**Laser face-treatment station with a robot arm**

**Who and why**
- Aesthetic clinics want even, repeatable laser treatment of the face, without a therapist holding the handpiece.
- A robot arm on a wheeled cabinet stands at the head of the couch. It finds the face and guides an Nd:YAG handpiece over it.

**Volume and cost**
- 60 stations a year, at a factory cost below €30,000 each.
- The arm is our own design, so that we control spares and approval.

**Performance**
- Payload 3.5 kg at the tool face; reach 700 mm from shoulder to tool face.
- Joints turn at 180°/s. The head returns to a point within ±0.3 mm.
- 1064 nm pulses under 10 ns, up to 10 a second, at least 500 mJ/cm² on a spot of 5 to 7 mm. Small changes of distance must not change the dose.

**Size and supply**
- Cabinet and fittings pass a 750 mm door and are at most 1.1 m long.
- At most 140 kg. Must not tip with the loaded arm stretched sideways.
- 220 V, 1,400 W.

**Must fit**
- Tool face ISO 9409-1-50-4-M6.
- Our arm test bench: five M5 on a 110 mm circle.
- Touch screen with VESA 75, IEC C13 mains lead, the room's door switch.

**Safety and use**
- IEC 60601-1, IEC 60601-2-22, IEC 60825-1.
- Patient and operator can each stop it. It fires only while the operator actively permits it.
- A 100 N tug on a line to the head must not disturb the laser's alignment.
- Spills and leaks stay away from live parts. Outside surfaces are wiped daily.
- Worn laser parts are changed in the clinic.

**Maker**
- We build small series of clinic equipment, with machining, sheet-metal, welding, printing and assembly shops. Regular suppliers cover castings, forgings, mouldings, extrusions, springs, electronics and optics.

---

**What the load asks of the arm**

The payload sets the arm's strength, though the treatment head should weigh only about 1 kg. With shoulder, elbow and wrist in line, the tool face is 772 mm from the shoulder axis, so 3.5 kg gives 3.5 × 9.81 × 0.772 = 26.5 N m. I estimate that the arm's own links and joints add about 33 N m, so the shoulder bears about 60 N m in all. With the 1 kg head it bears about 41 N m.

The accuracy target rules out ordinary planetary gearboxes. Three arc minutes of play at the shoulder moves the head 0.67 mm. Strain wave gears have practically no play.

**The laser rides on the arm**

The source could stay in the cabinet and send its light up a fibre. But 170 mJ in 8 ns is 21 MW. In a 1 mm core that is about 2.7 GW/cm², which leaves a fibre end no margin. A mirror arm would add its own joints beside the robot's. So rod, lamp, mirrors and a passive Q-switch sit in the handpiece, and only water, current and signals come up to it.

The beam leaves parallel through a plane window, so the dose does not depend on exact distance. On a 6 mm spot, 170 mJ is 600 mJ/cm².

**Seven axes, with the hose outside**

Six axes would place the head, but would fix the elbow for each head position. A seventh lets the elbow swing away from screen, patient and hose while the beam stays put.

The hose is 24 mm across. The tubes through the joints have a 10.3 mm bore, which suits the arm's power and data leads only. The hose therefore leaves the deck beside the base, loops round it, is clamped at the elbow and enters the handpiece from above. The price is travel: the base turns from -90° to 180°, the upper-arm roll ±90° and the forearm roll ±120°.

**Three joint sizes instead of seven**

Seven tailored joints would suit the loads best, but the cost aim favours repeated parts. Three modules cover the arm, each built and tested on the bench. Gear teeth, frameless motors, brakes and ball bearings are bought. The crossed roller bearings of the two larger sizes are made to order, because the housed units are too wide for 88 and 78 mm joint rings.

- Axes 1 and 2: gear rated 52 N m, peak 107. At 70% efficiency the motor gives 0.5 × 161 × 0.7 = 56 N m.
- Axes 3 and 4: 31 N m, peak 70. The motor gives 0.42 × 121 × 0.7 = 36 N m.
- Axes 5 to 7: 10 N m, peak 36. The motor gives 0.25 × 101 × 0.7 = 18 N m. The payload at the tool face asks 3.5 × 9.81 × 0.123 = 4.2 N m of the wrist.

At 180°/s the motors run at 4,830, 3,630 and 3,030 rpm. The brakes hold at least 97, 48 and 20 N m at the joints, above the loads. Gear friction adds to that, so whether they slip before the gears' peaks is to be tested. The larger output bearings are ordered for tilting moments of 110 and 60 N m. One magnetic ring reads the motor shaft and another the output.

Housings and hubs are turned from 6061. Rotor shafts are C45, with a key under the wave generator so that the drive does not rely on the press fit.

**Cast links, printed covers**

The links are curved, hollow and 3.4 mm thick. Milling them from solid wastes most of the block, and die casting needs seven dies for 60 shots a year each. Sand-cast A356 avoids both; only joint seats, floors, cover seams and the base's foot are milled. Links 2 and 4 run beside their joints as open plates, so ribs and an inner wall close them to a box. I estimate 71 MPa in link 2 under full payload, still to be tested. Even heat-treated to T6, sand-cast A356 yields at about 165 MPa and has a fatigue strength of only about 60. So the link's stress cycles have to be worked out first, and its walls or ribs thickened if fatigue governs.

The covers carry no arm load and are printed in PA12, without tooling.

**A tug must miss the optics**

The hose ends in a stainless ferrule, held by two set screws in the handpiece shell's 10 mm top. The shell sits in a printed cradle on the tool flange. The resonator stands on a milled aluminium tray that touches the shell only at its two screws, so a pull goes from hose to shell to cradle. For a lamp change the shell slides up the hose.

Depth and thermal cameras and three distance sensors sit in the same cradle, so they keep their place relative to the beam.

**The arm stands under the deck**

Bolted on the deck, the arm would load a 2.66 mm sheet. Instead its foot stands 59 mm below the deck's top, on a 12.7 mm aluminium plate across two frame beams. The foot takes the bench's five M5 on 110 mm, plus two dowels. A 130 mm hole lets the 126 mm foot through, and a split collar and sealant close it afterwards.

The frame is welded from 25.4 mm square steel tube with 1.5 mm walls. Sleeves through the tubes keep bolts from crushing them. The steel skins are laser-cut or punched, bent where needed and powder-coated, and need no dedicated dies. The two end caps combine rim, corner, deck ledge and screw posts, so I accept a mould for them.

**Water low, electronics high**

Tank, pump, filter and radiator sit in a wet bay at the vented end. At 2 l/min the lamp's mean 250 W warms the water by 250 / (0.033 × 4,186) = 1.8 K. A splash wall separates the bay from transformer and lamp supply, and its floor has drain holes. Computer, arm controller and relays stand on a shelf above. Only the hose carries water higher, so a sloping hood covers the 24 V supply and relay rail and sheds drips into the wet bay. Hard acceleration can briefly draw 17 A, so the arm's 15 A fuse on that rail is a slow one.

**Who may stop it, who may fire it**

The patient's button, two emergency stops, key, door switch, flow switch and thermostat all open one two-channel safety relay. It cuts the lamp supply at once, closes the shutter and removes arm power after 0.5 s, when the arm has slowed. The shutter opens only while a foot switch is held. The energy monitor lies before the shutter, so test pulses are measured behind a closed blade.

The arm still moves while it slows. With anyone within reach, the controller therefore limits every point of arm and head to 100 mm/s; on flat skin, ten 6 mm spots a second need 60. Slowing evenly, the arm then travels 0.5 × 100 × 0.5 = 25 mm. Round a cheek of 75 mm radius the wrist's far side, up to 313 mm from the cheek's centre, moves 313 / 75 = 4.2 times as fast as the spot. There the spot slows to 24 mm/s, and the pulses to about four a second.

Faster moves need the operator's confirmation on the screen that nobody else is within reach. The screen itself stands 0.5 m from the arm, so the move starts only 10 s later, when the operator has stepped out of reach with the patient's button in hand.

**Building and servicing**

The frame is welded and coated first. Splash wall and floor units follow, then the loaded shelf and hood, deck and skins. The arm is joined and tested on the bench, plugged in as it hangs over the deck, and lowered onto its dowels. Head and hose follow. Vent panel and rear hatch each come off with six screws; side panels hang on hooks and are screwed at the foot.

**Check against the brief**

- Cost: not costed. Three joint sizes, sand castings, printed covers and bent sheet serve it. Parts, tooling and assembly must be added up against the €30,000 before release.
- Payload 3.5 kg: missed as a continuous load at full stretch. The shoulder needs about 60 N m against 52 rated, and axes 3 and 4 an estimated 38 and 34 against 31. All are below the gears' peaks and the brakes' hold. The 1 kg head stays within the ratings. Axes 2 to 4 need gears and motors rated above these loads, and wider rings and links to hold them; the loads have to be worked out again with the added weight.
- Reach: met, 772 mm.
- Speed and ±0.3 mm: to be tested.
- Pulse length, rate and dose: 8 ns, 1 to 10 Hz and 600 mJ/cm² by design; to be tested.
- Door and length: met, about 666 mm and 0.91 m with brake pedals turned outward and the foot switch's cable plugged in.
- Mass: not shown. I estimate about 130 kg with cables, which leaves 10 kg for stronger joints, force sensor, speed monitor and stops. Their masses have to be added up, and the whole weighed with the stronger joints.
- Tipping: met by calculation. With castors turned inward, 130 kg gives 130 × 9.81 × 0.207 = 264 N m against about 60.
- Power: met by calculation with the present arm motors. With an 800 W lamp supply, the units would take 1,398 W before losses, so it is limited to 500 W, twice the lamp's mean. At 24 V, arm 400, pump 40, fans 8 and the relays' circuit at most 48 make 496 W, which is 564 W into a supply of 88% efficiency. Computer 150 and lamp supply 500 bring that to 1,214 W, or 1,265 W into the transformer at 96%. This leaves 135 W at the mains, or 135 × 0.96 × 0.88 = 114 W at 24 V. The 600 W supply has only 600 - 496 = 104 W left for the stronger arm motors; whether that is enough must still be checked, and the whole measured.
- Interfaces: met for tool face, bench, screen, mains and door switch.
- Stops and held permission: provided; the standards are to be tested.
- Tug, leaks and daily wiping: provided for, except leaks inside the handpiece; to be tested. There the water fittings sit beside one of the lamp's live ends, which only has an insulating boot, so a barrier and a drain have to be worked out.
- Lamp change in the clinic: provided by the sliding shell; to be tried. How rod, mirrors and Q-switch are changed and realigned there is still to be worked out.

Weak spots remain. Collisions are sensed only from motor current, and joint limits are kept by software without hard stops. A two-channel force sensor between tool flange and cradle must open the safety relay. It feels only the head, so elsewhere on the arm people depend on the speed limit; threshold and speed are to be tested. The controller alone keeps that limit, so one fault in it could let the arm run at full speed. A separate monitor must read the joints' speeds and cut arm power at once when they pass what is allowed; it has to be worked out. The sensor moves the head outward, so its mounting, its leads and the hose's way have to be worked out. Each joint needs a fixed stop that acts before the hose pulls tight or the handpiece hits the wrist, with the software limit just inside it. One M3 screw holds each joint ring, too little to bear a stop, so the stops' places on the castings have to be worked out.

The model that follows has no force sensor, speed monitor, fixed stops, stronger joints, or barrier and drain in the handpiece yet. I won't release it until these are in, and payload and power are met with them.

design.py (build123d, millimetres) builds the pieces and their assembly, and ends with product, the parts list, where each made piece names the folder of its shop programs. Its other words: bodies: what moves as one, the first standing still; joins: how the copies of a body hold; joints: a tree, each at 0 in the pose drawn; couples: gears, screws, belts and cables; cables: drawn only; order: each copy with the way it comes from, and how far; show: about six seconds of the product at work; yearly: how many are made in a year; spec: the ratings, loads, sizes and flows of such a product; drives: what moves each axis; tools: tool points with their payload. Part 1 of 5:

FILE: design.py
"""Laser face-treatment station: a seven-axis arm with a Nd:YAG handpiece on a wheeled cabinet."""

import math
from functools import cache
from types import SimpleNamespace as Sizes

from build123d import *


# ---------------------------------------------------------------- axes
SHOULDER_H = 267  # foot to axis 2
UPPER_ARM, ELBOW_OFFSET = 293, 52.5
FOREARM, FOREARM_OFFSET = 342.5, 77.5
WRIST_OFFSET, TOOL_LENGTH = 76, 97
ARM_X, FOOT_Z = -287, 809  # where the arm's foot stands, under the deck
POSE = (13.5, -39, -8, 89, -5, 118.5, 19)
# The ranges are the station controller's. Axes 1, 3, 5 and 7 of the bare arm turn 360 each way. Here 1, 3 and 5 turn as far as the hose lets them, which is
# already wound most of a turn round the base, and 7 as far as the handpiece beside link 6 does
LIMITS = ((-90, 180), (-118, 120), (-90, 90), (-11, 225), (-120, 120), (-97, 180), (-103, 106))
SEAM_1, SEAM_2, SEAM_3, SEAM_4, SEAM_5, SEAM_6, SEAM_7 = -112, 59, -101, -66, -187, -50, -29  # where a link meets the ring that turns it
RING = 36  # width of a joint ring
BIG, SMALL, WRIST = 88, 78, 74  # ring diameters: axes 1 and 2, axes 3 to 5, axes 6 and 7
RING_SCREW_Z, RING_SCREW_ANGLES = -16, (67.5, -67.5, 60, -60, 45, 180, 90)  # each between two screws of its gear
RING_SCREW_HEAD, RING_SCREW_SINK, RING_PORT = 6.72, 0.15, 5  # countersunk M3, in a tapped port of the output bearing


# ---------------------------------------------------------------- joint modules (z runs to the output, 0 at the seam)
def module(**given):
    """The sizes of one joint module, from those of its hat-type strain wave gear, its hub and its frameless motor."""
    m = Sizes(**given)
    m.pcd, m.pilot, m.teeth = m.gear - 6, m.gear - 12, m.size * 2.54
    m.z_spline = -HUB_HALF - m.spline_w  # the circular spline's back
    m.z_brim = -HUB_HALF - m.depth  # the gear's back
    m.z_seat = m.z_brim - m.flange  # the link's face under the module
    m.z_stack = m.z_brim - 2.5 - m.winding - m.stack  # the shoulder that the stator stands on
    m.z_bearing = m.z_stack - m.winding - 3  # front of the rear bearing
    m.z_rear = m.z_bearing - REAR_BEARING[2]
    m.z_brake = m.z_rear - BRAKE_L  # back of the brake
    m.z_board = m.z_brake - STANDOFF_L
    m.z_shaft = m.z_brake - 4.5  # back end of the rotor shaft
    m.z_tube = m.z_board - BOARD_T
    return m


HUB_HALF, HUB_BOSS, HUB_BOSS_TOP, DOWEL_D = 4, 18, 9, 3  # the output hub reaches 4 to each side of the seam
HUB_BACK, SPLINE_FIT = -6, 0.02  # its rim reaches further back, and the recess in it centres it on the circular spline's ground pilot, H7/h6
FLOOR_TOP, FLOOR_STOCK, FLOOR_CUT = 9, 2, 3  # the floor of a link, on the hub; it is cast thicker, and its back is faced for the screws' heads
SEAT_DEPTH, CAM_BORE, CAM_SEAT, CAM_BACK = 7.5, 19, 19.035, -14  # the wave generator sits H7/r6, against a shoulder
CAM_KEY, CAM_KEY_Z, KEYWAY_DEPTH = (2, 8), -9, 1.2  # DIN 6885 A 2 x 2 x 8
SPLINE_SPIGOT, SPLINE_TAP_Z, SPLINE_FLANGE_Z = 1, -16.5, -19  # the output bearing's inner ring centres the spline, and its flange takes the hub's screws
SEAT_TAP = {0: 9.5, 1: 9.5, 2: 13, 3: 9, 4: 11.5, 6: 11.5}  # by link: past the tips of the gear's screws, and through the seat
FRONT_BEARING, REAR_BEARING, TUBE_BEARING = (17, 26, 5), (25, 37, 7), (12, 21, 5)  # 6803, 6805, 6801, all sealed (2RS)
CLIP_GROOVE, CLIP_W = 21.6, 1.75  # snap ring SB 21
WAVE_H, PRESS, BEARING_FIT, BOND = 0.8, 0.02, 0.01, 0.05  # wave washer as fitted; interference of press fits and of inner rings; play of bonded seats
BRAKE_D, BRAKE_L, BRAKE_BORE, BRAKE_TAP = 56, 14.5, 24.5, 6.5
BRAKE_PCD, BRAKE_ANGLES, STANDOFF_ANGLES = 49, (30, 150, 270), (90, 210, 330)
STANDOFF_L, BOARD_D, BOARD_T, BOARD_HOLE = 8, 56, 2, 14
LEAD_R, LEAD_HOLE, LEAD_ANGLE, LEAD_NOTCH = 24.5, 5.5, 180, 6.5  # way of the motor leads, past brake and board
PAD_R, PAD_PITCH, PAD_HOLE, CORE_D = 23.5, 3.5, 1.2, 2  # the pins of the connectors, in the board's rim; a core of 1.5 mm2 in ETFE
PADS = {"power in": 115.5, "power out": 90, "bus in": 316, "bus out": 295, "motor": 215, "brake": 164}
TERMINAL_MOUTH, BUS_PLUG_H, BRAKE_PLUG_H, CORE_BEND = (4.5, 3.2), 8, 6, 3 * CORE_D  # a terminal's mouth faces the axis: before its pin, and over the board
TUBE_D, TUBE_BORE, TUBE_BUSH = 12, 10.3, (8.9, 0.8, 5)  # bore, flange and length of the bush in the board's end
# The leads are tied to a bridge over one end of the cable tube and gripped in the other, so that they twist only along the tube.
BUNDLE_D, BRIDGE_T, BRIDGE_ANGLE, BRIDGE_POST, TIE, TIE_HEAD = 5, 3, -30, 4, (2.5, 1), (3.6, 5, 4.7)
BRIDGE_FEET, BRIDGE_Z, BRIDGE_SEAT, TIE_Z = (BRIDGE_ANGLE - 60, BRIDGE_ANGLE + 60), 5, 2, 4.5
ROTOR_RING, OUTPUT_RING, RING_FACE, SENSOR_R = (24, 43), (12, 29), 6.7, (18.4, 11.2)  # nonius rings of 32 pole pairs; their faces behind the brake, 0.4 from the chips
SEAL_W, SEAL_H, SEAL_GRIP = 4, 4, 0.15  # a seal is larger than its seat, and its lip smaller than the hub, by its grip a side
INPUT_SEAL, SEAL_PLATE_T, SEAL_PLATE_LAP = (22, 28), 1.5, 1  # keeps the gear's grease from motor and brake
MOTOR_60 = dict(barrel=65, stator=60, winding=4.5, stator_bore=43, rotor_bore=33, rim=1.8)
MOTOR_50 = dict(barrel=57, stator=50, winding=4, stator_bore=35, rotor_bore=26, rim=1.6)
# The flexspline is held and the circular spline turns, so a joint's ratio is its gear's plus one. Its ratings are the gear's: at 70% efficiency the motor gives more.
# The 88 and 78 rings leave no room for the housed units of sizes 20 and 17, which are 90 and 80 across. Their teeth and bolt circles are the stock ones, with stock ratings;
# the crossed roller bearings, 82 and 74 across, are made to order, for tilting moments of 110 and 60 N m: at most 450 N on one of the hub's screws.
LARGE = module(size=20, ratio=160, rated=52, peak=107, gear=82, depth=29, flange=2.5, screws=16, spline=70, spline_pilot=54, spline_pcd=62, spline_w=7.5,
               hub=70, hub_screw=5, hub_pcd=46, hub_angles=(-30, 0, 30, 150, 180, 210, 270), dowel_angle=90, floor_hole=34, floor_face=56, stack=10, torque=0.5, brake=0.6, **MOTOR_60)
MEDIUM = module(size=17, ratio=120, rated=31, peak=70, gear=74, depth=26.5, flange=4.5, screws=12, spline=60, spline_pilot=48, spline_pcd=54, spline_w=6.5,
                hub=62, hub_screw=4, hub_pcd=35, hub_angles=(-45, 0, 45, 90, 135, 180, 225), dowel_angle=270, floor_hole=26, floor_face=43, stack=14, torque=0.42, brake=0.4, **MOTOR_50)
LITTLE = module(size=14, ratio=100, rated=10, peak=36, gear=70, depth=23.5, flange=4.5, screws=8, spline=50, spline_pilot=38, spline_pcd=44, spline_w=6,
                hub=54, hub_screw=4, hub_pcd=35, hub_angles=(0, 45, 135, 180, 225, 315), dowel_angle=90, floor_hole=26, floor_face=43, stack=8, torque=0.25, brake=0.2, **MOTOR_50)
MODULES = (LARGE, LARGE, MEDIUM, MEDIUM, LITTLE, LITTLE, LITTLE)
RING_D = (BIG, BIG, SMALL, SMALL, SMALL, WRIST, WRIST)
RING_NAMES = ("Joint ring 88", "Joint ring 88", "Joint ring 78", "Joint ring 78", "Forearm ring", "Joint ring 74", "Joint ring 74")

# ---------------------------------------------------------------- link skins
# A row is a section across the link: inner rail (y, z), outer rail (y, z), width, fullness at the inner and at the outer rail
# (2 an ellipse, 6 nearly square), the widest line as a share from the inner rail, shift along x, and turn about y.
CAST_WALL, COVER_WALL, COVER_GAP = 3.4, 2.4, 0.3
ELBOW_LEAN = math.degrees(math.atan2(ELBOW_OFFSET, -SEAM_3))
NECK_3 = -math.hypot(ELBOW_OFFSET, SEAM_3)
TOP_2 = UPPER_ARM + SEAM_3 - RING
BRIDGE_4 = 83  # middle of link 4's bridge, along the forearm
HALF_4 = FOREARM + SEAM_5 - RING - 2 - BRIDGE_4
FOREARM_LEAN = math.degrees(math.atan2(FOREARM_OFFSET, BRIDGE_4))
REACH_4 = math.hypot(FOREARM_OFFSET, BRIDGE_4)
LINK_1 = (
    (44, SEAM_1, -44, SEAM_1, BIG, 2, 2, 0.5, 0, 0),
    (44, -104, -44, -104, BIG, 2, 2, 0.5, 0, 0),
    (41, -82, -45, -78, 84, 2.1, 2.1, 0.5, 0, 0),
    (30, -61, -48, -46, 77, 2.4, 2.2, 0.5, 0, 0),
    (22.5, -51, -55, -12, 78, 2.6, 2.4, 0.5, 0, 0),
    (21, -47, -50, 24, 84, 2.5, 2.4, 0.5, 0, 0),
    (21.3, -45.2, -28, 42, 87, 2.3, 2.2, 0.5, 0, 0),
    (22, -44.3, 0, 44, BIG, 2, 2, 0.5, 0, 0),
    (SEAM_2 - RING, -44, SEAM_2 - RING, 44, BIG, 2, 2, 0.5, 0, 0),
)
LINK_2 = (
    (61, 0, 100, 0, 90, 7, 2.6, 0.3, 0, 0),
    (61, 25, 100, 25, 89, 7, 2.6, 0.3, 0, 0),
    (61, 55, 100, 62, 87, 6, 2.6, 0.3, 0, 0),
    (59, 68, 99, 112, 84, 3.4, 2.6, 0.4, 0, 0),
    (54, 73, 89, 143, 82, 2.8, 2.8, 0.5, 0, 0),
    (46, 75, 61, TOP_2 - 3, 81, 2.8, 3.4, 0.55, 0, 0),
    (26, 75, 28, TOP_2 - 2, 80.5, 3, 5, 0.55, 0, 0),
    (0, 75, 0, TOP_2 - 2, 80, 3.2, 7, 0.55, 0, 0),
)
LINK_3 = (  # leaning from the elbow's axis toward axis 3
    (-39, NECK_3, 39, NECK_3, SMALL, 2, 2, 0.5, 0, -ELBOW_LEAN),
    (-39, -103, 39, -103, SMALL, 2, 2, 0.5, -5, -25),
    (-35, -80, 42, -76, 77, 2, 2.1, 0.5, -10, -14),
    (-28, -56, 50, -42, 77, 2.1, 2.2, 0.5, -8, -4),
    (-24, -45, 53, -8, 77, 2.2, 2.3, 0.5, -3, 0),
    (-24.5, -41.5, 45, 22, 77, 2.2, 2.3, 0.5, 0, 0),
    (-26, -40, 22, 37, SMALL, 2.1, 2.1, 0.5, 0, 0),
    (-28, -39.2, -5, 39, SMALL, 2, 2, 0.5, 0, 0),
    (SEAM_4 + RING, -39, SEAM_4 + RING, 39, SMALL, 2, 2, 0.5, 0, 0),
)
LINK_4 = (  # leaning from the elbow's axis toward axis 5
    (-68, 0, -99, 0, 80, 7, 2.7, 0.35, 0, 0),
    (-68, 30, -99, 30, 79, 7, 2.7, 0.35, 0, 0),
    (-68, 62, -98, 68, 75, 6, 2.7, 0.35, 0, 0),
    (-65, 73, -96, 112, 74, 3.4, 2.5, 0.4, 0, 0),
    (-60, 77, -86, 141, 75, 2.4, 2.3, 0.5, 0, 3),
    (-50, REACH_4 - 36, -60, REACH_4 + 36, 76, 2.2, 2.5, 0.5, 0, 18),
    (-28, REACH_4 - HALF_4, -30, REACH_4 + HALF_4, 79, 2.6, 4.5, 0.55, 0, 38),
    (-12, REACH_4 - HALF_4, -12, REACH_4 + HALF_4, 80, 3.2, 7, 0.55, 0, FOREARM_LEAN),
    (0, REACH_4 - HALF_4, 0, REACH_4 + HALF_4, 80, 3.2, 7, 0.55, 0, FOREARM_LEAN),
)
LINK_5 = (
    (-52, 0, -81, 0, 76, 7, 2.8, 0.35, 0, 0),
    (-52, -35, -80, -35, 72, 7, 2.8, 0.35, 0, 0),
    (-47, -72, -75, -80, 67, 6, 2.6, 0.35, 0, 0),
    (-31, -104, -65, -118, 70, 5, 2.4, 0.4, 0, 0),
    (-4, -124, -55, -144, 76, 3.6, 2.2, 0.45, 0, 0),
    (27, -134, -47, -159, SMALL, 2.4, 2.1, 0.5, 0, 0),
    (38, -152, -42, -170, SMALL, 2, 2, 0.5, 0, 0),
    (39, -172, -39.5, -179, SMALL, 2, 2, 0.5, 0, 0),
    (39, SEAM_5, -39, SEAM_5, SMALL, 2, 2, 0.5, 0, 0),
)
LINK_6 = (  # the barrel, with z along axis 6 and y toward axis 7
    (-37, SEAM_6 + RING, 62, SEAM_6 + RING, WRIST, 2, 1.8, 37 / 99, 0, 0),
    (-37.5, 0, 64, 0, 75, 2, 1.8, 0.37, 0, 0),
    (-36.5, 24, 59, 24, 73, 2, 1.8, 0.38, 0, 0),
    (-34, 38, 48, 38, 68, 2, 1.9, 0.41, 0, 0),
    (-28, 49, 33, 49, 56, 2, 2, 0.46, 0, 0),
    (-19, 55, 19, 55, 38, 2, 2, 0.5, 0, 0),
)
WRIST_CAP = ((18, 1), (12, -0.8), (6, 1.2))  # radius and step of the rings on the barrel's end
WRIST_NOTCH, WRIST_NOTCHES = 5, 8  # scallops inside the outer ring
WRIST_HOUSING = ((37, 32), (35.5, -8), (34, -21), (29, -31), (17, -37), (0, -38))  # radius and z of the housing of axis 7
FOOT_D, FOOT_T, FOOT_SEAT, FOOT_PCD, FOOT_SCREWS, BASE_FLARE = 126, 10, 8.5, 110, 5, 94
FOOT_DOWEL_D, FOOT_DOWEL_ANGLES = 5, (36, 180)
RIB_X, RIB_T, BOX = 17, 4, {2: (36, 69, 17), 4: (34, 68, 16)}  # in the plates of links 2 and 4: ribs, and start, end and height of the wall that closes them to a box
BOX_WINDOW = 44  # in link 2 that wall runs on along both rims, from the axis to the cover's far screws, round the hub and a window for the harness
COVER_BOSS, COVER_BOSS_L, COVER_PEG, COVER_GRIP = 8, 13, 5, 3.5
TOOL_D, TOOL_PLATE, TOOL_CAVITY, TOOL_HOLE, TOOL_PCD, TOOL_SCREW_ANGLE = 72, 9, 44, 19, 52, 22.5
ISO_REGISTER, ISO_PCD, ISO_RECESS, ISO_DOWEL_ANGLE = 63, 50, 31.5, 0  # ISO 9409-1-50-4-M6: the pin hole lies midway between two M6
TOOL_SOCKET_ANGLE, TOOL_SOCKET_Z = 64, 14
TOOL_FUSE, TOOL_FUSE_AT = (4, 10), (7, -3.3, 15.7)  # a 3.6 x 10 fuse in its sleeve, in the socket's plus lead


# ---------------------------------------------------------------- laser head, on link 7 (z runs to the patient, 0 at the flange)
BEAM_X = -66
HOSE_D = 24
SHELL, SHELL_WALL, SHELL_TOP, SHELL_END, PRINT_PLAY = (45, 44, 10), 2.2, -146, 5, 0.2  # the handpiece: its section and its ends
# The hose ends in the shell's thick top, and its load goes by the shell to the cradle. The resonator's tray touches the shell only at its two screws.
FERRULE_D, FERRULE_L, FERRULE_BORE, FERRULE_FLOOR, SHELL_CAP, TRAY_PAD = 27, 19, 21, 4, 10, 20
FERRULE_GROOVE, SET_SCREW_ANGLES, SET_SCREW_L = (25, 3.4), (0, -90), 8  # the ferrule goes in without turning, and the shell slides up the hose over it
LINER = (20, FERRULE_BORE - BOND, FERRULE_FLOOR + SHELL_CAP)  # insulates the leads in the ferrule
# The resonator, in the handpiece, with the beam along z
# The Q-switch turns each flash into one pulse of about 8 ns: 170 mJ on the 6 mm spot is 600 mJ/cm2, at 1 to 10 Hz.
TRAY_W, TRAY_BACK, TRAY_FLOOR, TRAY_RAIL, TRAY_TOP, TRAY_END, TRAY_SIDE, TRAY_CORNER = 28, -19, -13, -4, 14, 7, 1.5, 3.5
TRAY_START = SHELL_TOP + SHELL_CAP + 1
CHAMBER_Z, CHAMBER_L, ROD_L, LAMP_L, LAMP_Y, OPTICS_Z = -69, 66, 74, 86, 8, {"Rear mirror": -121, "Q-switch": -17, "Output mirror": -8}
END_BLOCK, LAMP_PIN = 10, 5  # the chamber's ends insulate: 20 of creepage from each electrode to its earthed middle
WATER_TUBE, WATER_PORT, WATER_PORT_L, BOOT_D, BOOT_L, RETURN_Y = 6, (8.6, 10), 9, 8, 14, 17.3  # fittings for tube 6 x 4; boots over the lamp's ends; the lead that comes back over the chamber
TRAY_SCREWS = ((0, CHAMBER_Z - 17), (0, CHAMBER_Z + 17), *((x, z) for z in OPTICS_Z.values() for x in (-6, 6)))
HANDPIECE_SCREWS, HANDPIECE_SEAT, TRAY_EARTH, SET_SCREW_Z = ((-8, -24), (8, -24)), -27, (-6, -130), SHELL_TOP + SHELL_CAP / 2
# Screwed on the tray's end, one after the other: energy monitor, shutter and the case of the window. The beam stays parallel, so its dose is the same at any distance
LENS_THREAD, SHUTTER, MONITOR, BEAM_BORE, LENS_CASE_D, LENS_CASE_L, LENS_D, NOSE_ROOM = (16, 1), (30, 14), (26, 16), 8, 20, 12, 12, 39
LENS_CASE_Z = SHELL_END + SHUTTER[1] + MONITOR[1]
SHUTTER_GAP = 1.2  # before the shutter, so that the handpiece sits in the cradle on its shell alone
LEAD_WAY, LEAD_NOTCH_Z, HUB_UNIT, HUB_UNIT_AT = (2, 14), -10, (22, 24, 5), (-111, 16, -17.5)  # y of the way from handpiece to pod; the hub that all sensors plug into
# The cradle. Its rows have x in place of y: upper rail, lower rail, width, fullnesses, widest line.
CRADLE_BEAM = (
    (0, -1, 0, 18, 74, 7, 4, 0.45, 0, 0),
    (-18, -2, -18, 23, 73, 7, 3.2, 0.4, 0, 0),
    (-38, -6, -38, 36, 70, 6, 2.4, 0.35, 0, 0),
    (-62, -12, -62, 42, 66, 6, 2.2, 0.35, 0, 0),
)
CRADLE_FLANK = (
    (-105, -34, -105, 5, 25, 2.2, 3, 0.55, 0, 0),
    (-96, -32, -96, 6, 25, 2.2, 3, 0.55, 0, 0),
    (-84, -21, -84, 7, 25, 2.2, 2.6, 0.55, 0, 0),
    (-68, -8, -68, 11, 25, 2, 2, 0.5, 0, 0),
    (-44, -3, -44, 15, 22, 2, 2, 0.5, 0, 0),
    (-18, 2, -18, 15, 14, 2, 2, 0.5, 0, 0),
)
CRADLE_CHEEK = (
    (-10, -40, 11, -42, 18, 2, 2, 0.5, 0, 0),
    (-12, -30, 20, -32, 18, 2.2, 2.2, 0.45, 0, 0),
    (-14, -17, 31, -18, 17, 2.4, 2.4, 0.4, 0, 0),
    (-14, 8, 46, 8, 11, 2.4, 2.4, 0.4, 0, 0),
)
FLANK_Y, CHEEK_AT, CHEEK_TURN, FLANGE_ROOM = 28, (-51, 30), 9, 76.5
COLLAR, COLLAR_Z = (58, 58, 15), (-32, 16)
NOSE = ((40, 13), (40, 21), (36, 25), (36, 30), (32.5, 34), (32.5, 39), (29, 43), (28.5, 48), (25, 57))  # radius and z of its steps
LIMITER = (6.6, 9, 8)  # steel sleeves round the flange screws
APERTURE, EAR_AT, EAR = 14, (24, 34), (18, -9.5, 17)
POD_X, POD_W, POD_Z, LID_T = (-145, -92), 76, (-20, 12), 6
DEPTH_CAMERA, DEPTH_CAMERA_X, CAMERA_GROOVE = (22.3, 68.6, 14.8), -132.5, (5, 1)
THERMAL_CAMERA, THERMAL_CAMERA_AT = (22, 30, 13), (-107, 17)
DEPTH_WINDOW, LID_SCREWS = (-129, -19, 11, 20), ((-114, -29), (-114, -6))  # the lid's screws
PROJECTOR_WINDOW, PROJECTOR_D = (-129, 21), 10  # 40 from the imager's window
RANGE_SENSORS, RANGE_POD_D, RANGE_SENSOR_D = ((-87, 37, 19), (-87, -37, 19), (-24, 0, 32)), 17, 8

# ---------------------------------------------------------------- elbow clamp, on link 3
CLAMP_PLAY, CLAMP_EASE, CLAMP_WALL, CLAMP_SPLIT, CLAMP_GAP, CLAMP_FOOT, CLAMP_EDGE = 0.2, 1.1, 4.2, -4, 0.6, -86, -21
RIDGE_H, RIDGE_HALF, CLAMP_SCREWS = 11, 9, ((52, -62), (57, -28), (25, 41))  # the ridge along its seam, and y and z of its screws
HOLDER_AT, HOLDER_TILT, HOLDER_H, HOLDER_W, HOLDER_SCREW = (65, 122, -25), (-5, 38, -4), 40, 48, 17.5
CLAMP_BOSS, CLAMP_BOSS_AT, CLAMP_BOSS_WAY, HOLDER_TAB = (14, 4), (70, 19, -47), (4, 1, -4), (22, 4, 6)  # the round boss on its flank; the tab on the holder's cap
HOLDER_SLOT, HOLDER_SLOT_X, CLAMP_NOTCH, CLAMP_NOTCH_ANGLE = (2.5, 2.5), -6, (10, 3), -20  # the slot along that cap; the notch in the clamp's foot, to prise it off

# ---------------------------------------------------------------- cabinet
HALF_L, HALF_W, HEIGHT, CORNER_R = 400, 300, 870, 70
SKIN_T, DECK_T, BEND_R, SEAM_X, SEAM_GAP = 1.52, 2.66, 2, 310, 0.6
RIM, RIM_SLOPE, RIM_Z, DECK_Z = 25, 15, 846, 868  # the rim's width, how far its slope leans in, where that starts; the deck's top
BAND_Z, BAND_END = (728, 798), 265
SIDE_FOOT, WRAP_FOOT, KICK, KICK_Z = 58, 45, 225, 91  # lower edges of the panels, and the toe recess
VENT_HALF, VENT_Z, VENT_LAP, VENT_EDGE = 228, (299, 635), 13, 6
VENT_HOLE, VENT_PITCH, VENT_COUNT = 6, 14.5, (30, 21)
FITTINGS_Y, FITTING_Z, FITTING_D, FITTING_THREAD = (178, 119), 145, 32, 20  # one fills the tank, by a funnel on a tube, and drains it; the other overflows when it is full
FITTING_RELIEF = 36  # in the floor's flange, for each port's nut
# The arm's foot passes the deck. A collar in two halves hangs in the hole, 4 clear of the casting, and a bead of sealant takes up the rest
BASE_HOLE, COLLAR_T, COLLAR_BORE, COLLAR_LAP, COLLAR_PLAY = 130, 7, BASE_FLARE + 8, (3, 1), 0.5
HOSE_HOLE, HOSE_HOLE_AT, HOSE_WAY, CUFF_L, CUFF_RIBS, LEAD_GROMMET, LEAD_GROMMET_AT = 44, (-277, -95), (-9, 11, 15), 34, (18, 24, 30), 8, (-305, 250)
PATIENT_LEAD, LEAD_TIE, LEAD_TIE_AT = 3.5, (1.5, 5, 16), (-405, -101, 845)
CORD_CLAMP, CORD_CLAMP_AT, CORD_STUD, CORD_GAP, CORD_SQUEEZE = (26, 10, 4), (-305, 190), 8, 0.8, 0.6  # anchors the patient's lead under the deck
CORD_Z = DECK_Z - DECK_T - CORD_CLAMP[2] - CORD_GAP / 2
DECK_SEAL = (2.5, 0.4, 1.5, 1)  # the dark bead round the deck: its gap, how far the rim squeezes it, and how far and how high its lip lies on the deck
LINER_LAP, LINER_FOOT, HOOK_X, HOOK = 15, 700, 215, (40, 28, 12)  # steel behind the band; the side panels' hooks: width, leg and lip
LAMP, LAMP_SLOT, LAMP_Z = (110, 18, 8), (90, 8), (763, 786)  # emission lamps shine through the band, at the end and at the sides
SCREEN, SCREEN_AT, SCREEN_TURN, SCREEN_LEAN, SCREEN_BEZEL, SCREEN_CHIN = (282, 212, 28), (218, -48, 1023), -19, 9, 10, 22
STAND_D, STAND_H, STAND_BACK, STAND_PCD, VESA = 138, 34, 72, 100, 75
PUCK_D, PUCK_TOP, PUCK_H, PUCK_AT = 55, 48, 20, (-222, -87)
# The far end, the frame and all that it carries
HATCH_HALF, HATCH_Z, HATCH_SLOT, HATCH_PITCH, HATCH_COUNT = 215, (230, 620), (50, 5), (60, 12), (6, 20)
KEY_AT, INLET_AT, PANEL_HOLE, INLET_CUT, INLET_SCREW = (120, 662), (-160, 180), 22.3, (27.5, 47.5), 20
# One emergency stop and the reset stand on the open deck, in view from screen and couch; a second stop is round the corner from the screen
DECK_STOP_AT, RESET_AT, END_STOP_AT = (-100, 170), (-65, 235), (200, 762)
SOCKETS_AT, SOCKET_THREAD, FOOT_SWITCH_AT = {"door": (-60, 662), "foot": (-120, 662)}, (16, 1), (-60, 470)  # for the room's door switch, and the switch that is held to fire
FOOT_SWITCH_W, FOOT_SWITCH_L, FOOT_SWITCH_H, FOOT_SWITCH_GUARD, FOOT_SWITCH_CABLE = 90, 120, 34, 125, 7  # its pedal, the height of its guard, its cable
FOOT_SWITCH_BASE_W, FOOT_SWITCH_BASE_L, FOOT_SWITCH_HOLE, FOOT_SWITCH_HX, FOOT_SWITCH_HY = 132, 170, 4.5, 118, 158
TUBE, TUBE_WALL, FLOOR_Z, FLOOR_T, FLOOR_R, FLANGE_H, FLANGE_HALF = 25.4, 1.5, 100, 2.66, 3, 32, 215
SLEEVE_D, SLEEVE_WALL, SLEEVE_HOLE = 9.525, 1.5, 9.6  # welded through the tubes and dressed flush; an M4 stud has 1.2 of play each way in one
POST, POST_TOP = HALF_W - 2 * SKIN_T - TUBE / 2, 841
PLATE_T, PLATE, BEAM_Y, BEAM_END, PLATE_SCREW, PLATE_HOLE = 12.7, (140, 170), 72, 394, 60, 80
BEAM_Z = FOOT_Z - PLATE_T - TUBE / 2
RAIL_Z, RAIL_L = BEAM_Z - TUBE, 2 * POST - TUBE
BEARER_X, BEARER_Z, BEARER_HOLE = 140, DECK_Z - DECK_T - TUBE / 2, 200
SHELF_Z, SHELF_HALF, SHELF_X, SHELF_WALL, SHELF_FLANGE = 455, 270, (-300, 298), (150, 144), 20
# The radiator hangs in the wet bay, sealed to the vent, and the fans draw room air through it. Water enters it at the bottom and leaves at the top.
FAN_WALL_X, RADIATOR, RADIATOR_PORT, AIR_SEAL = -362, (284, 124, 30), 12, (8, 8)
HOOD_HALF, HOOD_FOOT, HOOD_EAVES, HOOD_RIDGE, HOOD_SCREW = 268, 22, 150, (-95, 215), 120  # the hood sheds a leak of the hose, or of the deck, into the wet bay
BASE_PLUG_X, FEED_CLIP_AT, FEED_CLIP = 19, (55, 10.5), (10, 1.2)  # under the arm's plate: the arm's connector, and the screw and band of the clip before it
LEG_L = BEARER_Z - BEAM_Z - TUBE
END_RAIL_X, END_RAIL_Z, END_RAIL_L = (2 * SKIN_T + TUBE / 2 - HALF_L, HALF_L - SKIN_T - TUBE / 2), BEAM_Z - TUBE - LEG_L, 440
LOW_SCREW_Z, WRAP_STUDS_Y, WRAP_STUDS_Z = 84, (-190, 0, 190), (120, END_RAIL_Z)
CAP_WALL, CAP_SKIRT, CAP_LEDGE, CAP_SCREW_X = 3, 786, 12, 366
CAP_DRAFT = 0.6  # the cap's face leans in
CAP_POSTS = [(HALF_L - CAP_SCREW_X, y) for y in (-BEAM_Y, BEAM_Y)]
CASTORS, FANS_Y, FAN_Z = (330, 232), (-62, 62), SHELF_Z - 76
# Bought units: where each stands, its size, and half the pitches of its screws
FLOOR_UNITS = {
    "Coolant tank": Sizes(at=(-175, 120), size=(150, 170, 200), screws=(85, 60)),
    "Coolant pump": Sizes(at=(-175, -80), size=(64, 120, 76), screws=(42, 35)),
    "Water filter": Sizes(at=(-215, -245), size=(66, 66, 190), screws=(44, 25)),
    "Lamp supply": Sizes(at=(110, -125), size=(280, 220, 200), screws=(150, 85)),
    "Isolating transformer": Sizes(at=(130, 140), size=(200, 200, 90), screws=(82, 82)),
}
SHELF_UNITS = {  # with how far each is turned
    "Computer": Sizes(at=(115, -110), size=(300, 300, 200), screws=(125, 125), turn=0),
    "Arm controller": Sizes(at=(115, 160), size=(285, 135, 100), screws=(120, 45), turn=0),
    "Power supply": Sizes(at=(-210, 145), size=(225, 124, 41), screws=(75, 25), turn=90),
}
# All water but the hose stays under the shelf and in front of the splash wall, where the floor has drain holes. The hose's socket stands on that wall.
SPLASH_X, SPLASH_HALF, SPLASH_FLANGE, SPLASH_SCREWS, SPLASH_HOLE, SPLASH_HOLE_AT, DRAINS = -75, 290, 22, (-240, 10, 240), 16, (12, 340), ((-330, -40), (-120, -240), (-120, 240))
HOSE_SOCKET = Sizes(at=(-190, 263), size=(72, 72, 50), screws=(26, 26), boss=36)
RAIL_AT, DIN_RAIL_L, DIN_SCREW = (-165, -127), 264, 122
SHELF_WAY, SHELF_OPENING, EARTH_AT = (10, 66), (114, 36, 12), (330, -90)  # the opening for leads, over the dry bay; the earth stud
EARTH_BAR, EARTH_BAR_AT, EARTH_BAR_SCREW, EARTH_WAYS, EARTH_PITCH = (9, 96, 6.5), (310, 0), 42, 8, 9
# Where the earth leads are screwed on, each on a patch that is kept free of paint; the deck's lies under the screen's foot
SIDE_EARTH, END_EARTH, SHELF_EARTH, DECK_EARTH, PLATE_EARTH = (230, 180), (0, 180), (265, 66), (45, 0), (0, 75)
CASTOR_D, CASTOR_TRAIL, CASTOR_PLATE, PEDAL = 75, 25, (100, 6.35), (100, 43)  # the brake pedal's reach and height: it comes out under the skin
CASTOR_OFFSET = CASTORS[1] + CASTOR_PLATE[0] / 2 - POST + TUBE / 2
FAN_SIZE, FAN_T, FAN_PITCH, FAN_BORE, FAN_HUB, GUARD_T = 120, 25, 105, 115.6, 42, 1.6
SAFETY_RELAY, FIRING_RELAY, CONTACTOR, FUSE_BLOCK = (100, 45, 115), (100, 22.5, 115), (77, 45, 90), (72, 32, 60)
RAIL_UNITS = {"lamp": ("Contactor", CONTACTOR, -92), "arm": ("Contactor", CONTACTOR, -44), "shutter": ("Shutter relay", FIRING_RELAY, -7),
              "firing": ("Firing relay", FIRING_RELAY, 17), "safety": ("Safety relay", SAFETY_RELAY, 54), "fuses": ("Fuse block", FUSE_BLOCK, 97)}

# ---------------------------------------------------------------- ways of hose, leads and tubes
HOSE_INSIDE = ((-215, -190, 245), (-310, -192, 265), (-364, -196, 370), (-364, -198, 480), (-345, -200, 600), (-300, -196, 668), (-250, -178, 730),
               (-238, -140, 800))  # it passes over the hood, and sags before its socket
HOSE_LOOP = ((-349, -14, 928), (-362, 80, 924), (-290, 100, 916), (-187, 45, 922), (-104, 18, 952), (-70, -22, 1038), (-95, -57, 1161), (-148, -83, 1275))
HOSE_ARCH = ((3, (-146, -83, 1433)), (3, (-128, -87, 1570)), (4, (-144, -74, 1700)), (5, (-212, -22, 1821)), (6, (-326, 50, 1859)), (7, (-456, 51, 1783)))
HARNESS_PLUG = (13.6, 5.9, 26)
HARNESS_LEADS = (  # with their places on a connector of the board, in a plug and in a cable tube
    Sizes(kind="power", d=CORE_D, finish="red rubber", across=PAD_PITCH / 2, shift=-4.5, place=(-1.1, 0.85)),
    Sizes(kind="power", d=CORE_D, finish="black rubber", across=-PAD_PITCH / 2, shift=-0.5, place=(1.1, 0.85)),
    Sizes(kind="bus", d=2.5, finish="grey rubber", across=0, shift=4, place=(0, -1.25)),
)
HARNESS_WAYS = {  # in links 1 to 6: points before the plug, the plug's place and way, points after it, and the moves that take it out
    1: Sizes(before=(), at=(0, -18, -62), way=(0, -3, 4), after=(), out=((0, 0, 60), (0, 80, 0))),
    2: Sizes(before=(), at=(0, 86, 42), way=(0, 0, 1), after=((0, 74, 86), (0, 46, 88)), out=((0, 30, 0),)),
    3: Sizes(before=(), at=(17, 12, -57), way=(2, 2, 3), after=(), out=((35, 0, 50), (0, -90, 0))),
    4: Sizes(before=(), at=(-27, -88, 29), way=(-14, 0, 15), after=((-58, -76, 62), (-68, -46, 64)), out=((0, -30, 0),)),
    5: Sizes(before=((0, -7, -158), (0, -34, -130), (0, -55, -92)), at=(0, -66, -48), way=(0, -1, 6), after=(), out=((0, -4, 24), (0, -30, 0))),
    6: Sizes(before=(), at=(-37, 14, -3), way=(-2, -5, -4), after=(), out=((0, 60, 0),)),
}
BOARD_WAYS = (  # over the boards of axes 1 to 7: where the leads from the link's plug pass
    {"power": ((-5, 11, 30),), "bus": ((14, -12, 35),)},
    {"power": ((-6, -28, 14), (-6, 5, 15)), "bus": ((13, -24, 13),)},
    {"power": ((-6, -24, 16), (-6, 5, 15)), "bus": ((13, -23, 15),)},
    {"power": ((-16, 26, 14), (-9, 17, 15)), "bus": ((-10, 29, 13), (9, 16, 16), (16, -9, 15))},
    {"power": ((-2, 26, 14), (-4, 17, 15)), "bus": ((13, 16, 15), (16, -9, 15))},
    {"power": ((-26, 8, 12), (-13, 17, 16), (-5, 16, 15)), "bus": ((-26, -11, 12), (-13, -21, 15), (3, -20, 15))},
    {"power": ((25, 1, 12), (13, 12, 16), (0, 15, 15)), "bus": ((24, -5, 9), (17, -11, 14))},
)
SHELF_TOP, FLOOR_TOP_Z = SHELF_Z + SKIN_T, FLOOR_Z + FLOOR_T
S, F = SHELF_TOP, FLOOR_TOP_Z
ARM_FEED = ((20, 92.5, S + 68, 0, -1, 0), (-30, 60, S + 150), (-75, 20, S + 255), (ARM_X + 115, 0, 782))  # from the controller to the clip under the arm
EARTH_LEADS = {  # from each tag to the bar, in the order of its ways
    "near": ((245, -275, 140), (285, -130, 135)),
    "laser": ((-50, -150, 225), (-56, -60, 150), (-30, -4, 128), (40, -6, 122), (170, -4, 118), (256, -6, 114)),
    "front": ((-380, 0, 135), (-320, 12, 120), (-220, 14, 130), (-130, 14, 300), (SPLASH_X, 12, 336.5, 1, 0, 0), (-30, 14, 290), (0, 12, 150), (60, 10, 116), (200, 8, 116)),
    "shelf": ((305, 64, S + 1), (316, 56, S - 25), (290, 20, 250)),
    "deck": ((325, -10, 820), (335, 10, 600), (330, 10, 330), (280, 10, 180)),
    "rear": ((380, 10, 135), (310, 30, 140), (262, 22, 128)),
    "arm": ((-220, 88, 818), (-160, 112, 795), (60, 110, 700), (315, 90, 590), (320, 70, 330), (280, 35, 180)),
    "far": ((245, 275, 140), (275, 130, 135)),
}


def terminal(unit, side, place=0, way=1):
    """A screw terminal on the DIN rail: a lead leaves it upward, or with way -1 comes down into it."""
    _, (long, wide, high), y = RAIL_UNITS[unit]
    return RAIL_AT[0] + side * 0.375 * long, RAIL_AT[1] + y + place * wide / 4, S + 0.7 * high, 0, 0, way


def shelf_way(x, y, way):
    return SHELF_WAY[0] + x, SHELF_WAY[1] + y, S, 0, 0, way


# What runs in the cabinet: diameter, colour and points, some with the way there
WIRING = {
    "mains, inlet to transformer": (7, "black rubber", (368, 160, 164.5, -1, 0, 0), (290, 150, 160), (230, 140, F + 48, -1, 0, 0)),
    "earth, inlet to stud": (3, "green rubber", (368, 160, 168.5, -1, 0, 0), (330, 110, 160), (365, -30, 125), (360, -90, F + 3), (345, -90, F + 2, -1, 0, 0)),
    "220 V to the lamp contactor": (6, "black rubber", (30, 140, F + 48, -1, 0, 0), (-25, 90, 260), shelf_way(-44, -7, 1), (-70, 30, S + 60), (-85, -120, S + 115), (-110, -195, S + 110), terminal("lamp", 1, 0, -1)),
    "lamp contactor to lamp supply": (6, "black rubber", terminal("lamp", -1), (-160, -190, S + 130), (-75, -110, S + 135), (-55, 40, S + 85), shelf_way(-34, -7, -1), (-10, 40, 310), (0, -15, F + 160, 0, -1, 0)),
    "220 V to the computer": (6, "black rubber", (59, 69, F + 48, -1, -1, 0), (10, 50, 250), shelf_way(-24, -7, 1), (-50, 50, S + 45), (-80, -20, S + 40), (-85, -125, S + 30), (-38, -154, S + 20, 1, 0, 0)),
    "220 V to the 24 V supply": (6, "black rubber", (38, 100, F + 48, -2, -1, 0), (-15, 80, 260), shelf_way(-44, 7, 1), (-75, 60, S + 30), (-125, 0, S + 20), (-166, 29.5, S + 20, 0, 1, 0)),
    "24 V to the fuses": (6, "red rubber", (-188, 29.5, S + 20, 0, -1, 0), (-186, 4, S + 48), (-189, -12, S + 78), terminal("fuses", -1, 0, -1)),
    "24 V to the arm contactor": (6, "red rubber", terminal("fuses", -1, -1), (-228, -60, S + 100), (-222, -125, S + 115), terminal("arm", -1, 0, -1)),
    "arm contactor to controller": (6, "red rubber", terminal("arm", 1), (-105, -115, S + 115), (-95, 20, S + 90), (-75, 105, S + 35), (-30.5, 116, S + 20, 1, 0, 0)),
    "24 V to the safety relay": (3, "red rubber", terminal("fuses", 1, -1), (-132, -48, S + 100), terminal("safety", 1, 1, -1)),
    "delayed contacts and feedback, arm contactor": (4, "blue rubber", terminal("safety", 1, -1), (-124, -110, S + 115), terminal("arm", 1, 1, -1)),
    "instant contacts and feedback, lamp contactor": (4, "blue rubber", terminal("safety", -1, -1), (-208, -135, S + 125), terminal("lamp", -1, 1, -1)),
    "instant contacts and feedback, firing relay": (3, "blue rubber", terminal("safety", -1, -1), (-202, -95, S + 96), terminal("firing", -1, 1, -1)),
    "stop signal to the controller": (3, "yellow rubber", terminal("safety", 1), (-105, -40, S + 110), (-90, 120, S + 50), (-30.5, 160, S + 20, 1, 0, 0)),
    "emergency stop at the end": (4, "yellow rubber", (HALF_L - 47, -END_STOP_AT[0], END_STOP_AT[1], -1, 0, 0), (305, -190, 725), (190, -150, S + 240), (-45, -90, S + 230), (-115, -80, S + 150),
                                  terminal("safety", 1, 0, -1)),
    "emergency stop on the deck": (4, "yellow rubber", (*DECK_STOP_AT, DECK_Z - 47, 0, 0, -1), (-65, 130, 730), (-75, 40, S + 185), (-190, -45, S + 140), terminal("safety", -1, 0, -1)),
    "reset button": (4, "blue rubber", (*RESET_AT, DECK_Z - 47, 0, 0, -1), (-55, 160, 725), (-65, 50, S + 180), (-118, -35, S + 140), terminal("safety", 1, 1, -1)),
    "key switch": (3, "yellow rubber", (353, -120, 662, -1, 0, 0), (250, -100, S + 225), (-45, -70, S + 220), (-115, -75, S + 140), terminal("safety", 1, -1, -1)),
    "door switch": (3, "yellow rubber", (386, 60, 662, -1, 0, 0), (250, 35, S + 225), (-45, -50, S + 220), (-115, -68, S + 140), terminal("safety", 1, 0, -1)),
    "foot switch, socket to shutter relay": (4, "yellow rubber", (386, 120, 662, -1, 0, 0), (250, 60, S + 232), (-45, -105, S + 225), (-115, -125, S + 140), terminal("shutter", 1, 1, -1)),
    "ready and feedback, shutter relay": (3, "blue rubber", terminal("firing", -1), (-202, -120, S + 96), terminal("shutter", -1, 1, -1)),
    "foot switch to its plug": (FOOT_SWITCH_CABLE, "black rubber", (FOOT_SWITCH_AT[0] + FOOT_SWITCH_L / 2 + 26, FOOT_SWITCH_AT[1], 10, 1, 0, 0), (130, 440, 4), (300, 370, 4), (440, 260, 4), (455, 150, 60), (450, 125, 350), (470, 120, 620), (436, 120, 662, -1, 0, 0)),
    "network, computer to controller": (5, "blue rubber", (-38, -66, S + 20, -1, 0, 0), (-72, -30, S + 15), (-85, 90, S + 12), (-30.5, 138, S + 20, 1, 0, 0)),
    "trigger and laser ready, computer to firing relay": (3, "grey rubber", (-38, -110, S + 20, -1, 0, 0), (-90, -110, S + 60), (-110, -112, S + 105), terminal("firing", 1, 0, -1)),
    "trigger, enable and dump, to the lamp supply": (4, "grey rubber", terminal("firing", 1, -1), (-95, -90, S + 120), (-45, 55, S + 95), shelf_way(-14, -7, -1), (20, 35, 310), (30, -15, F + 160, 0, -1, 0)),
    "shutter relay to hose socket": (3, "yellow rubber", terminal("shutter", -1), (-195, -120, S + 125), (-150, -50, S + 140), (-45, 70, S + 100), shelf_way(-34, 7, -1), (-50, 10, 370), (-52, -140, 300), (SPLASH_X + 6, -182, 272, -1, 0, 0)),
    "sensors and monitor, hose socket to computer": (5, "black rubber", (SPLASH_X + 6, -198, 272, 1, 0, 0), (-45, -170, 320), (-35, 20, 375), shelf_way(-24, 7, 1), (-55, 60, S + 60), (-90, -50, S + 55), (-75, -125, S + 22), (-38, -132, S + 20, 1, 0, 0)),
    "lamp leads to the hose socket": (7, "red rubber", (-30, -190, 256, -1, 0, 0), (SPLASH_X + 6, -190, 256, -1, 0, 0)),
    "fans": (3, "black rubber", terminal("fuses", 1, 1), (-100, 10, S + 75), (-10, 72, S + 50), shelf_way(6, 7, -1), (-25, 20, 348), (SPLASH_X, 8.7, 338.8, -1, 0, 0), (-200, 5, 325), (-320, 25, 298),
             (FAN_WALL_X + 14, 30, FAN_Z - FAN_SIZE / 2, 0, 0, 1)),
    "fan to fan": (3, "black rubber", (FAN_WALL_X + 14, 20, FAN_Z - FAN_SIZE / 2, 0, 0, -1), (FAN_WALL_X + 14, 0, FAN_Z - 78), (FAN_WALL_X + 14, -20, FAN_Z - FAN_SIZE / 2, 0, 0, 1)),
    "pump": (3, "black rubber", terminal("fuses", 1), (-105, 0, S + 70), (-30, 75, S + 45), shelf_way(-14, 7, -1), (-30, 25, 355), (SPLASH_X, 9, 342, -1, 0, 0), (-115, -40, 270), (-135, -165, 170), (-175, -140, F + 44, 0, 1, 0)),
    "flow switch and thermostat": (4, "yellow rubber", (-205, 80, F + 226, 0, 0, 1), (-180, 55, 355), (-125, 18, 325), (SPLASH_X, 14, 341.5, 1, 0, 0), (-20, 35, 360), shelf_way(-4, 0, 1), (-45, 65, S + 115), (-180, -35, S + 138),
                                   terminal("safety", -1, 1, -1)),
    "emission lamp, end": (3, "black rubber", terminal("firing", -1, -1), (-160, -105, S + 155), (-75, -60, S + 205), (-110, -30, S + 250), (-280, -5, 718), (-340, 0, 750),
                           (2 * SKIN_T + LAMP[2] - HALF_L, 0, LAMP_Z[0], -1, 0, 0)),
    **{f"emission lamp, side {s}": (3, "black rubber", terminal("firing", -1, -1), (-170, -110 + 20 * s, S + 155), (-65, 90 * s - 60, S + 200), (-30, 220 * s, 750),
                                    (0, s * (HALF_W - 2 * SKIN_T - LAMP[2]), LAMP_Z[1], 0, s, 0)) for s in (-1, 1)},
    "water, tank to pump": (8, "clear", (-175, 35, F + 44, 0, -1, 0), (-175, -6, F + 44, 0, -1, 0)),
    "water, pump to filter": (8, "clear", (-175, -35, F + 90, 0, 0, 1), (-205, -90, 315), (-230, -205, 348), (-233, -245, F + 204, 0, 0, -1)),
    "water, filter to hose": (8, "clear", (-197, -245, F + 204, 0, 0, 1), (-190, -210, 338), (-165, -140, 290), (-128, -122, 255), (-100, -154, 250, 0, -1, 0)),
    "water, hose to radiator": (8, "clear", (-100, -154, 276, 0, 1, 0), (-150, -100, 280), (-335, -128, 265), (FAN_WALL_X - RADIATOR[2] / 2, 10 - RADIATOR[0] / 2, FAN_Z - RADIATOR[1] / 2 - RADIATOR_PORT, 0, 0, 1)),
    "water, radiator to tank": (8, "clear", (FAN_WALL_X - RADIATOR[2] / 2, RADIATOR[0] / 2 + RADIATOR_PORT, FAN_Z + RADIATOR[1] / 2 - 10, 0, 1, 0), (-360, 195, 380), (-310, 150, 285),
                                (-250, 125, F + 160, 1, 0, 0)),
    "fill and drain": (8, "clear", (-374, FITTINGS_Y[0], FITTING_Z, 1, 0, 0), (-250, 160, F + 20, 1, 0, 0)),
    "overflow": (8, "clear", (-374, FITTINGS_Y[1], FITTING_Z, 1, 0, 0), (-320, 100, 210), (-250, 85, F + 180, 1, 0, 0)),
    "patient's stop button": (PATIENT_LEAD, "black rubber", (PUCK_AT[0] - 17, PUCK_AT[1] - 20, DECK_Z + 7), (-300, -132, DECK_Z + 4), (-380, -108, HEIGHT + 5), (*LEAD_TIE_AT, 0, 0, -1), (-406, -88, 751), (-408, -61, 623),
                              (-408, -26, 511), (-408, -22, 434), (-408, 67, 311), (-406, 165, 230), (-406, 197, 303), (-402, 262, 380), (-380, 305, 600), (-345, 306, 800), (-330, 296, 880),
                              (-314, 270, 893), (*LEAD_GROMMET_AT, DECK_Z, 0, 0, -1), (-305, 232, 848), *((CORD_CLAMP_AT[0], CORD_CLAMP_AT[1] + y, CORD_Z, 0, -1, 0) for y in (6, -6)),
                              (-275, 150, 825), (-215, 135, 715), (-90, 85, S + 245), (-75, 20, S + 180), (-180, -45, S + 145), terminal("safety", -1, 1, -1)),
}


# ---------------------------------------------------------------- frames
def link_frames():
    """Where the base and links 1 to 7 stand."""
    f0 = Pos(ARM_X, 0, FOOT_Z + SHOULDER_H) * Rot(0, 0, 180)
    f1 = f0 * Rot(0, 0, POSE[0])
    f2 = f1 * Rot(0, POSE[1], 0)
    f3 = f2 * Pos(0, 0, UPPER_ARM) * Rot(0, 0, POSE[2])
    f4 = f3 * Pos(ELBOW_OFFSET, 0, 0) * Rot(0, 180 - POSE[3], 0)
    f5 = f4 * Pos(-FOREARM_OFFSET, 0, FOREARM) * Rot(0, 0, POSE[4])
    f6 = f5 * Rot(0, POSE[5], 0)
    f7 = f6 * Pos(-WRIST_OFFSET, 0, TOOL_LENGTH) * Rot(0, 0, POSE[6])
    return f0, f1, f2, f3, f4, f5, f6, f7


FRAME = link_frames()
TO_Y, FROM_Y, TO_X, FROM_X, FLIP = Rot(-90, 0, 0), Rot(90, 0, 0), Rot(0, 90, 0), Rot(0, -90, 0), Rot(180, 0, 0)  # turn z to +y, -y, +x, -x, -z
LEAN_3, LEAN_4 = Pos(ELBOW_OFFSET, 0, 0) * Rot(0, ELBOW_LEAN, 0), Rot(0, -FOREARM_LEAN, 0)
TOOL_FUSE_PLACE = Pos(0, 0, SEAM_7) * Rot(0, 0, TOOL_SOCKET_ANGLE) * Pos(TOOL_FUSE_AT) * TO_X

# For each joint: the link that holds its module and the module's place there, then the link on its hub and the hub's place there.
JOINTS = (
    (0, Pos(0, 0, SEAM_1), 1, Pos(0, 0, SEAM_1)),
    (1, Pos(0, SEAM_2, 0) * TO_Y, 2, Pos(0, SEAM_2, 0) * TO_Y),
    (2, Pos(0, 0, UPPER_ARM + SEAM_3), 3, Pos(0, 0, SEAM_3)),
    (3, Pos(ELBOW_OFFSET, SEAM_4, 0) * FROM_Y, 4, Pos(0, SEAM_4, 0) * FROM_Y),
    (4, Pos(-FOREARM_OFFSET, 0, FOREARM + SEAM_5), 5, Pos(0, 0, SEAM_5)),
    (6, Pos(0, SEAM_6, 0) * FROM_Y, 5, Pos(0, SEAM_6, 0) * FROM_Y),
    (6, Pos(-WRIST_OFFSET, 0, TOOL_LENGTH + SEAM_7), 7, Pos(0, 0, SEAM_7)),
)
# Covers: the link, the plane of the seat with z along the screws, how far the cover reaches in it (x0, x1, y0, y1), its screws. Seams and screws
COVERS = {
    "Link 1 cover": Sizes(link=1, at=Pos(0, 0, -2), reach=(-99, 99, -99, 16.5), screws=((38, 6), (-38, 6), (32, -35), (-32, -35))),
    "Link 2 cover": Sizes(link=2, at=Pos(0, 76, 0) * TO_Y, reach=(-99, 99, -199, 99), screws=((27.5, 27.5), (-27.5, 27.5), (35, -118), (-35, -118))),
    "Link 3 cover": Sizes(link=3, at=Pos(25, 0, -17) * Rot(0, -37, 0), reach=(-150, 150, -21, 99), screws=((65.5, 0), (20, 46), (-28, 38))),
    "Link 4 cover": Sizes(link=4, at=LEAN_4 * Pos(0, -82, 0) * FROM_Y, reach=(-99, 99, -99, 199), screws=((24, -24), (-24, -24), (29.5, 100), (-29.5, 100))),
    "Link 5 cover": Sizes(link=5, at=Pos(0, 0, -152), reach=(-99, 99, -22, 99), screws=((32, -10), (-32, -10), (0, 31.5))),
    "Link 5 cap": Sizes(link=5, at=Pos(0, -66, 0) * FROM_Y, reach=(-99, 99, -50, 99), screws=((0, 32), (29, -40), (-29, -40))),
    "Link 6 cover": Sizes(link=6, at=Pos(0, 24, 0) * TO_Y, reach=(-44, 99, -99, 99), screws=((32.3, 0), (-27, 23.5), (-27, -23.5))),
}


# ---------------------------------------------------------------- small tools of the designer
UP, DOWN = (Align.CENTER, Align.CENTER, Align.MIN), (Align.CENTER, Align.CENTER, Align.MAX)
CUT = Mode.SUBTRACT
PITCH = {2.5: 0.45, 3: 0.5, 4: 0.7, 5: 0.8, 6: 1, 8: 1.25, 12: 1.75}


def polar(pcd, angles):
    return [(pcd / 2 * math.cos(math.radians(a)), pcd / 2 * math.sin(math.radians(a))) for a in angles]


def spaced(count, first=0.0):
    return [first + 360 * k / count for k in range(count)]


def corners(x, y):
    return [(-x, -y), (x, -y), (x, y), (-x, y)]


def rod(d, z0, z1, mode=Mode.ADD):
    """A round boss, or with CUT a bore, along z at the present locations."""
    with Locations((0, 0, min(z0, z1))):
        Cylinder(d / 2, abs(z1 - z0), align=UP, mode=mode)


def block(x0, x1, y0, y1, z0, z1, mode=Mode.ADD):
    with Locations(((x0 + x1) / 2, (y0 + y1) / 2, (z0 + z1) / 2)):
        Box(abs(x1 - x0), abs(y1 - y0), abs(z1 - z0), mode=mode)


def tapped(d, z, depth):
    """A blind tapped hole from z down, or up if depth is negative; the tap drill goes three pitches further."""
    rod(d, z, z - depth, CUT)
    rod(d - PITCH[d], z, z - depth - math.copysign(3 * PITCH[d], depth), CUT)


def chamfered(profile):
    """The points of a half section (r, z); a third number is the chamfer of that corner."""
    points = []
    for before, p, after in zip([profile[-1], *profile], profile, [*profile[1:], profile[0]]):
        if len(p) == 2:
            points.append(p)
        else:
            points += [tuple(u + (v - u) * p[2] / math.dist(p[:2], q[:2]) for u, v in zip(p[:2], q)) for q in (before, after)]
    return points


def turned(profile, mode=Mode.ADD):
    """Revolves a half section about z."""
    with BuildSketch(Plane.XZ) as half:
        Polygon(*chamfered(profile), align=None)
    revolve(half.sketch, Axis.Z, mode=mode)


def ring_section(bore, d, z0, z1, edge=0.3):
    return [(bore / 2, z0, edge), (d / 2, z0, edge), (d / 2, z1, edge), (bore / 2, z1, edge)]


def make_turned(profile):
    with BuildPart() as piece:
        turned(profile)
    return piece.part


# ---------------------------------------------------------------- lofting
def evened(rows, count):
    """Rows at even steps, on curves that pass through the given ones and never overshoot them."""
    steps = [math.dist(a[:2], b[:2]) + math.dist(a[2:4], b[2:4]) for a, b in zip(rows, rows[1:])]
    rates = [[(v - u) / h for u, v in zip(a, b)] for a, b, h in zip(rows, rows[1:], steps)]
    slopes = [rates[0], *([2 * p * q / (p + q) if p * q > 0 else 0 for p, q in zip(a, b)] for a, b in zip(rates, rates[1:])), rates[-1]]
    out = []
    for i in range(count):
        s, k = i * sum(steps) / (count - 1), 0
        while k < len(steps) - 1 and s > steps[k]:
            s, k = s - steps[k], k + 1
        t, h = s / steps[k], steps[k]
        out.append([(1 + 2 * t) * (1 - t) ** 2 * a + t * (1 - t) ** 2 * h * p + t * t * (3 - 2 * t) * b + t * t * (t - 1) * h * q
                    for a, b, p, q in zip(rows[k], rows[k + 1], slopes[k], slopes[k + 1])])
    return out


def outline(row, spots=12):
    """Points round a section, from its inner rail over +x to its outer rail and back."""
    ya, za, yb, zb, width, full_a, full_b, widest, x, turn = row
    middle, span = Vector(x, (ya + yb) / 2, (za + zb) / 2), Vector(0, yb - ya, zb - za).rotate(Axis.Y, turn)
    across, half = Vector(width / 2, 0, 0).rotate(Axis.Y, turn), []
    for k in range(spots + 1):
        c, s = -math.cos(math.pi * k / spots), math.sin(math.pi * k / spots)
        full, share = (full_a, widest) if c < 0 else (full_b, 1 - widest)
        size = (abs(c) ** full + abs(s) ** full) ** (-1 / full)
        half.append((middle + span * (widest - 0.5 + share * c * size), across * (s * size)))
    return [p + w for p, w in half] + [p - w for p, w in half[-2:0:-1]]


def limb(rows, wall=0.0, round_ends=(False, False), count=22):
    """A smooth solid through rows; with wall, the room inside it. A round end is its last section turned about its own rails."""
    grid = [outline(r) for r in evened(rows, count)]
    n = len(grid[0])
    if wall:
        moved = []
        for i, ring in enumerate(grid):
            middle = sum(ring, Vector()) / n
            square = (ring[n // 2] - ring[0]).cross(ring[n // 4] - middle)
            moved.append([])
            for j, p in enumerate(ring):
                along = grid[i + 1][j] - grid[i - 1][j] if 0 < i < count - 1 else square
                normal = (ring[(j + 1) % n] - ring[j - 1]).cross(along).normalized()
                moved[-1].append(p + normal * (wall if normal.dot(middle - p) > 0 else -wall))
        grid = moved
    quarters = [[Edge.make_spline([ring[j % n] for j in range(a, a + n // 4 + 1)], [(ring[(j + 1) % n] - ring[j - 1]) / 2 for j in (a, a + n // 4 - n)],
                                  parameters=list(range(n // 4 + 1)), scale=False) for a in range(0, n, n // 4)] for ring in grid]
    faces = list(Shell.make_loft([Wire(edges) for edges in quarters]).faces())
    for is_round, ring, inner, edges in zip(round_ends, (grid[0], grid[-1]), (grid[1], grid[-2]), (quarters[0], quarters[-1])):
        rails, side = ring[n // 2] - ring[0], ring[n // 4] - ring[-n // 4]
        way = rails if rails.cross(side).dot(sum(ring, Vector()) - sum(inner, Vector())) > 0 else -rails
        faces += [Face.revolve(e, 180, Axis(ring[0], way)) for e in edges[:2]] if is_round else [Face(Wire(edges))]
    return Solid(Shell(faces)).fix()


# ---------------------------------------------------------------- standard parts
def make_cap_screw(d, length):
    head, key = {2.5: (4.5, 2), 3: (5.5, 2.5), 4: (7, 3), 5: (8.5, 4), 6: (10, 5)}[d]
    with BuildPart() as screw:
        rod(head, 0, d)
        rod(d, -length, 0)
        with BuildSketch(Plane.XY.offset(d)):
            RegularPolygon(key / 2, 6, major_radius=False)
        extrude(amount=-d / 2, mode=CUT)
    return screw.part


def make_button_screw(d, length):
    head, high, key = {3: (5.7, 1.65, 2), 4: (7.6, 2.2, 2.5), 5: (9.5, 2.75, 3)}[d]
    with BuildPart() as screw:
        turned([(0, -length), (d / 2, -length), (d / 2, 0), (head / 2, 0), (head / 2, high * 0.2), (head * 0.41, high * 0.65), (head * 0.27, high), (0, high)])
        with BuildSketch(Plane.XY.offset(high)):
            RegularPolygon(key / 2, 6, major_radius=False)
        extrude(amount=-high * 0.6, mode=CUT)
    return screw.part


def make_countersunk_screw(d, head, length):
    with BuildPart() as screw:
        turned([(0, -length), (d / 2, -length, 0.3), (d / 2, (d - head) / 2), (head / 2, 0), (0, 0)])
        with BuildSketch():
            RegularPolygon(d / 3, 6, major_radius=False)
        extrude(amount=-0.4 * d, mode=CUT)
    return screw.part
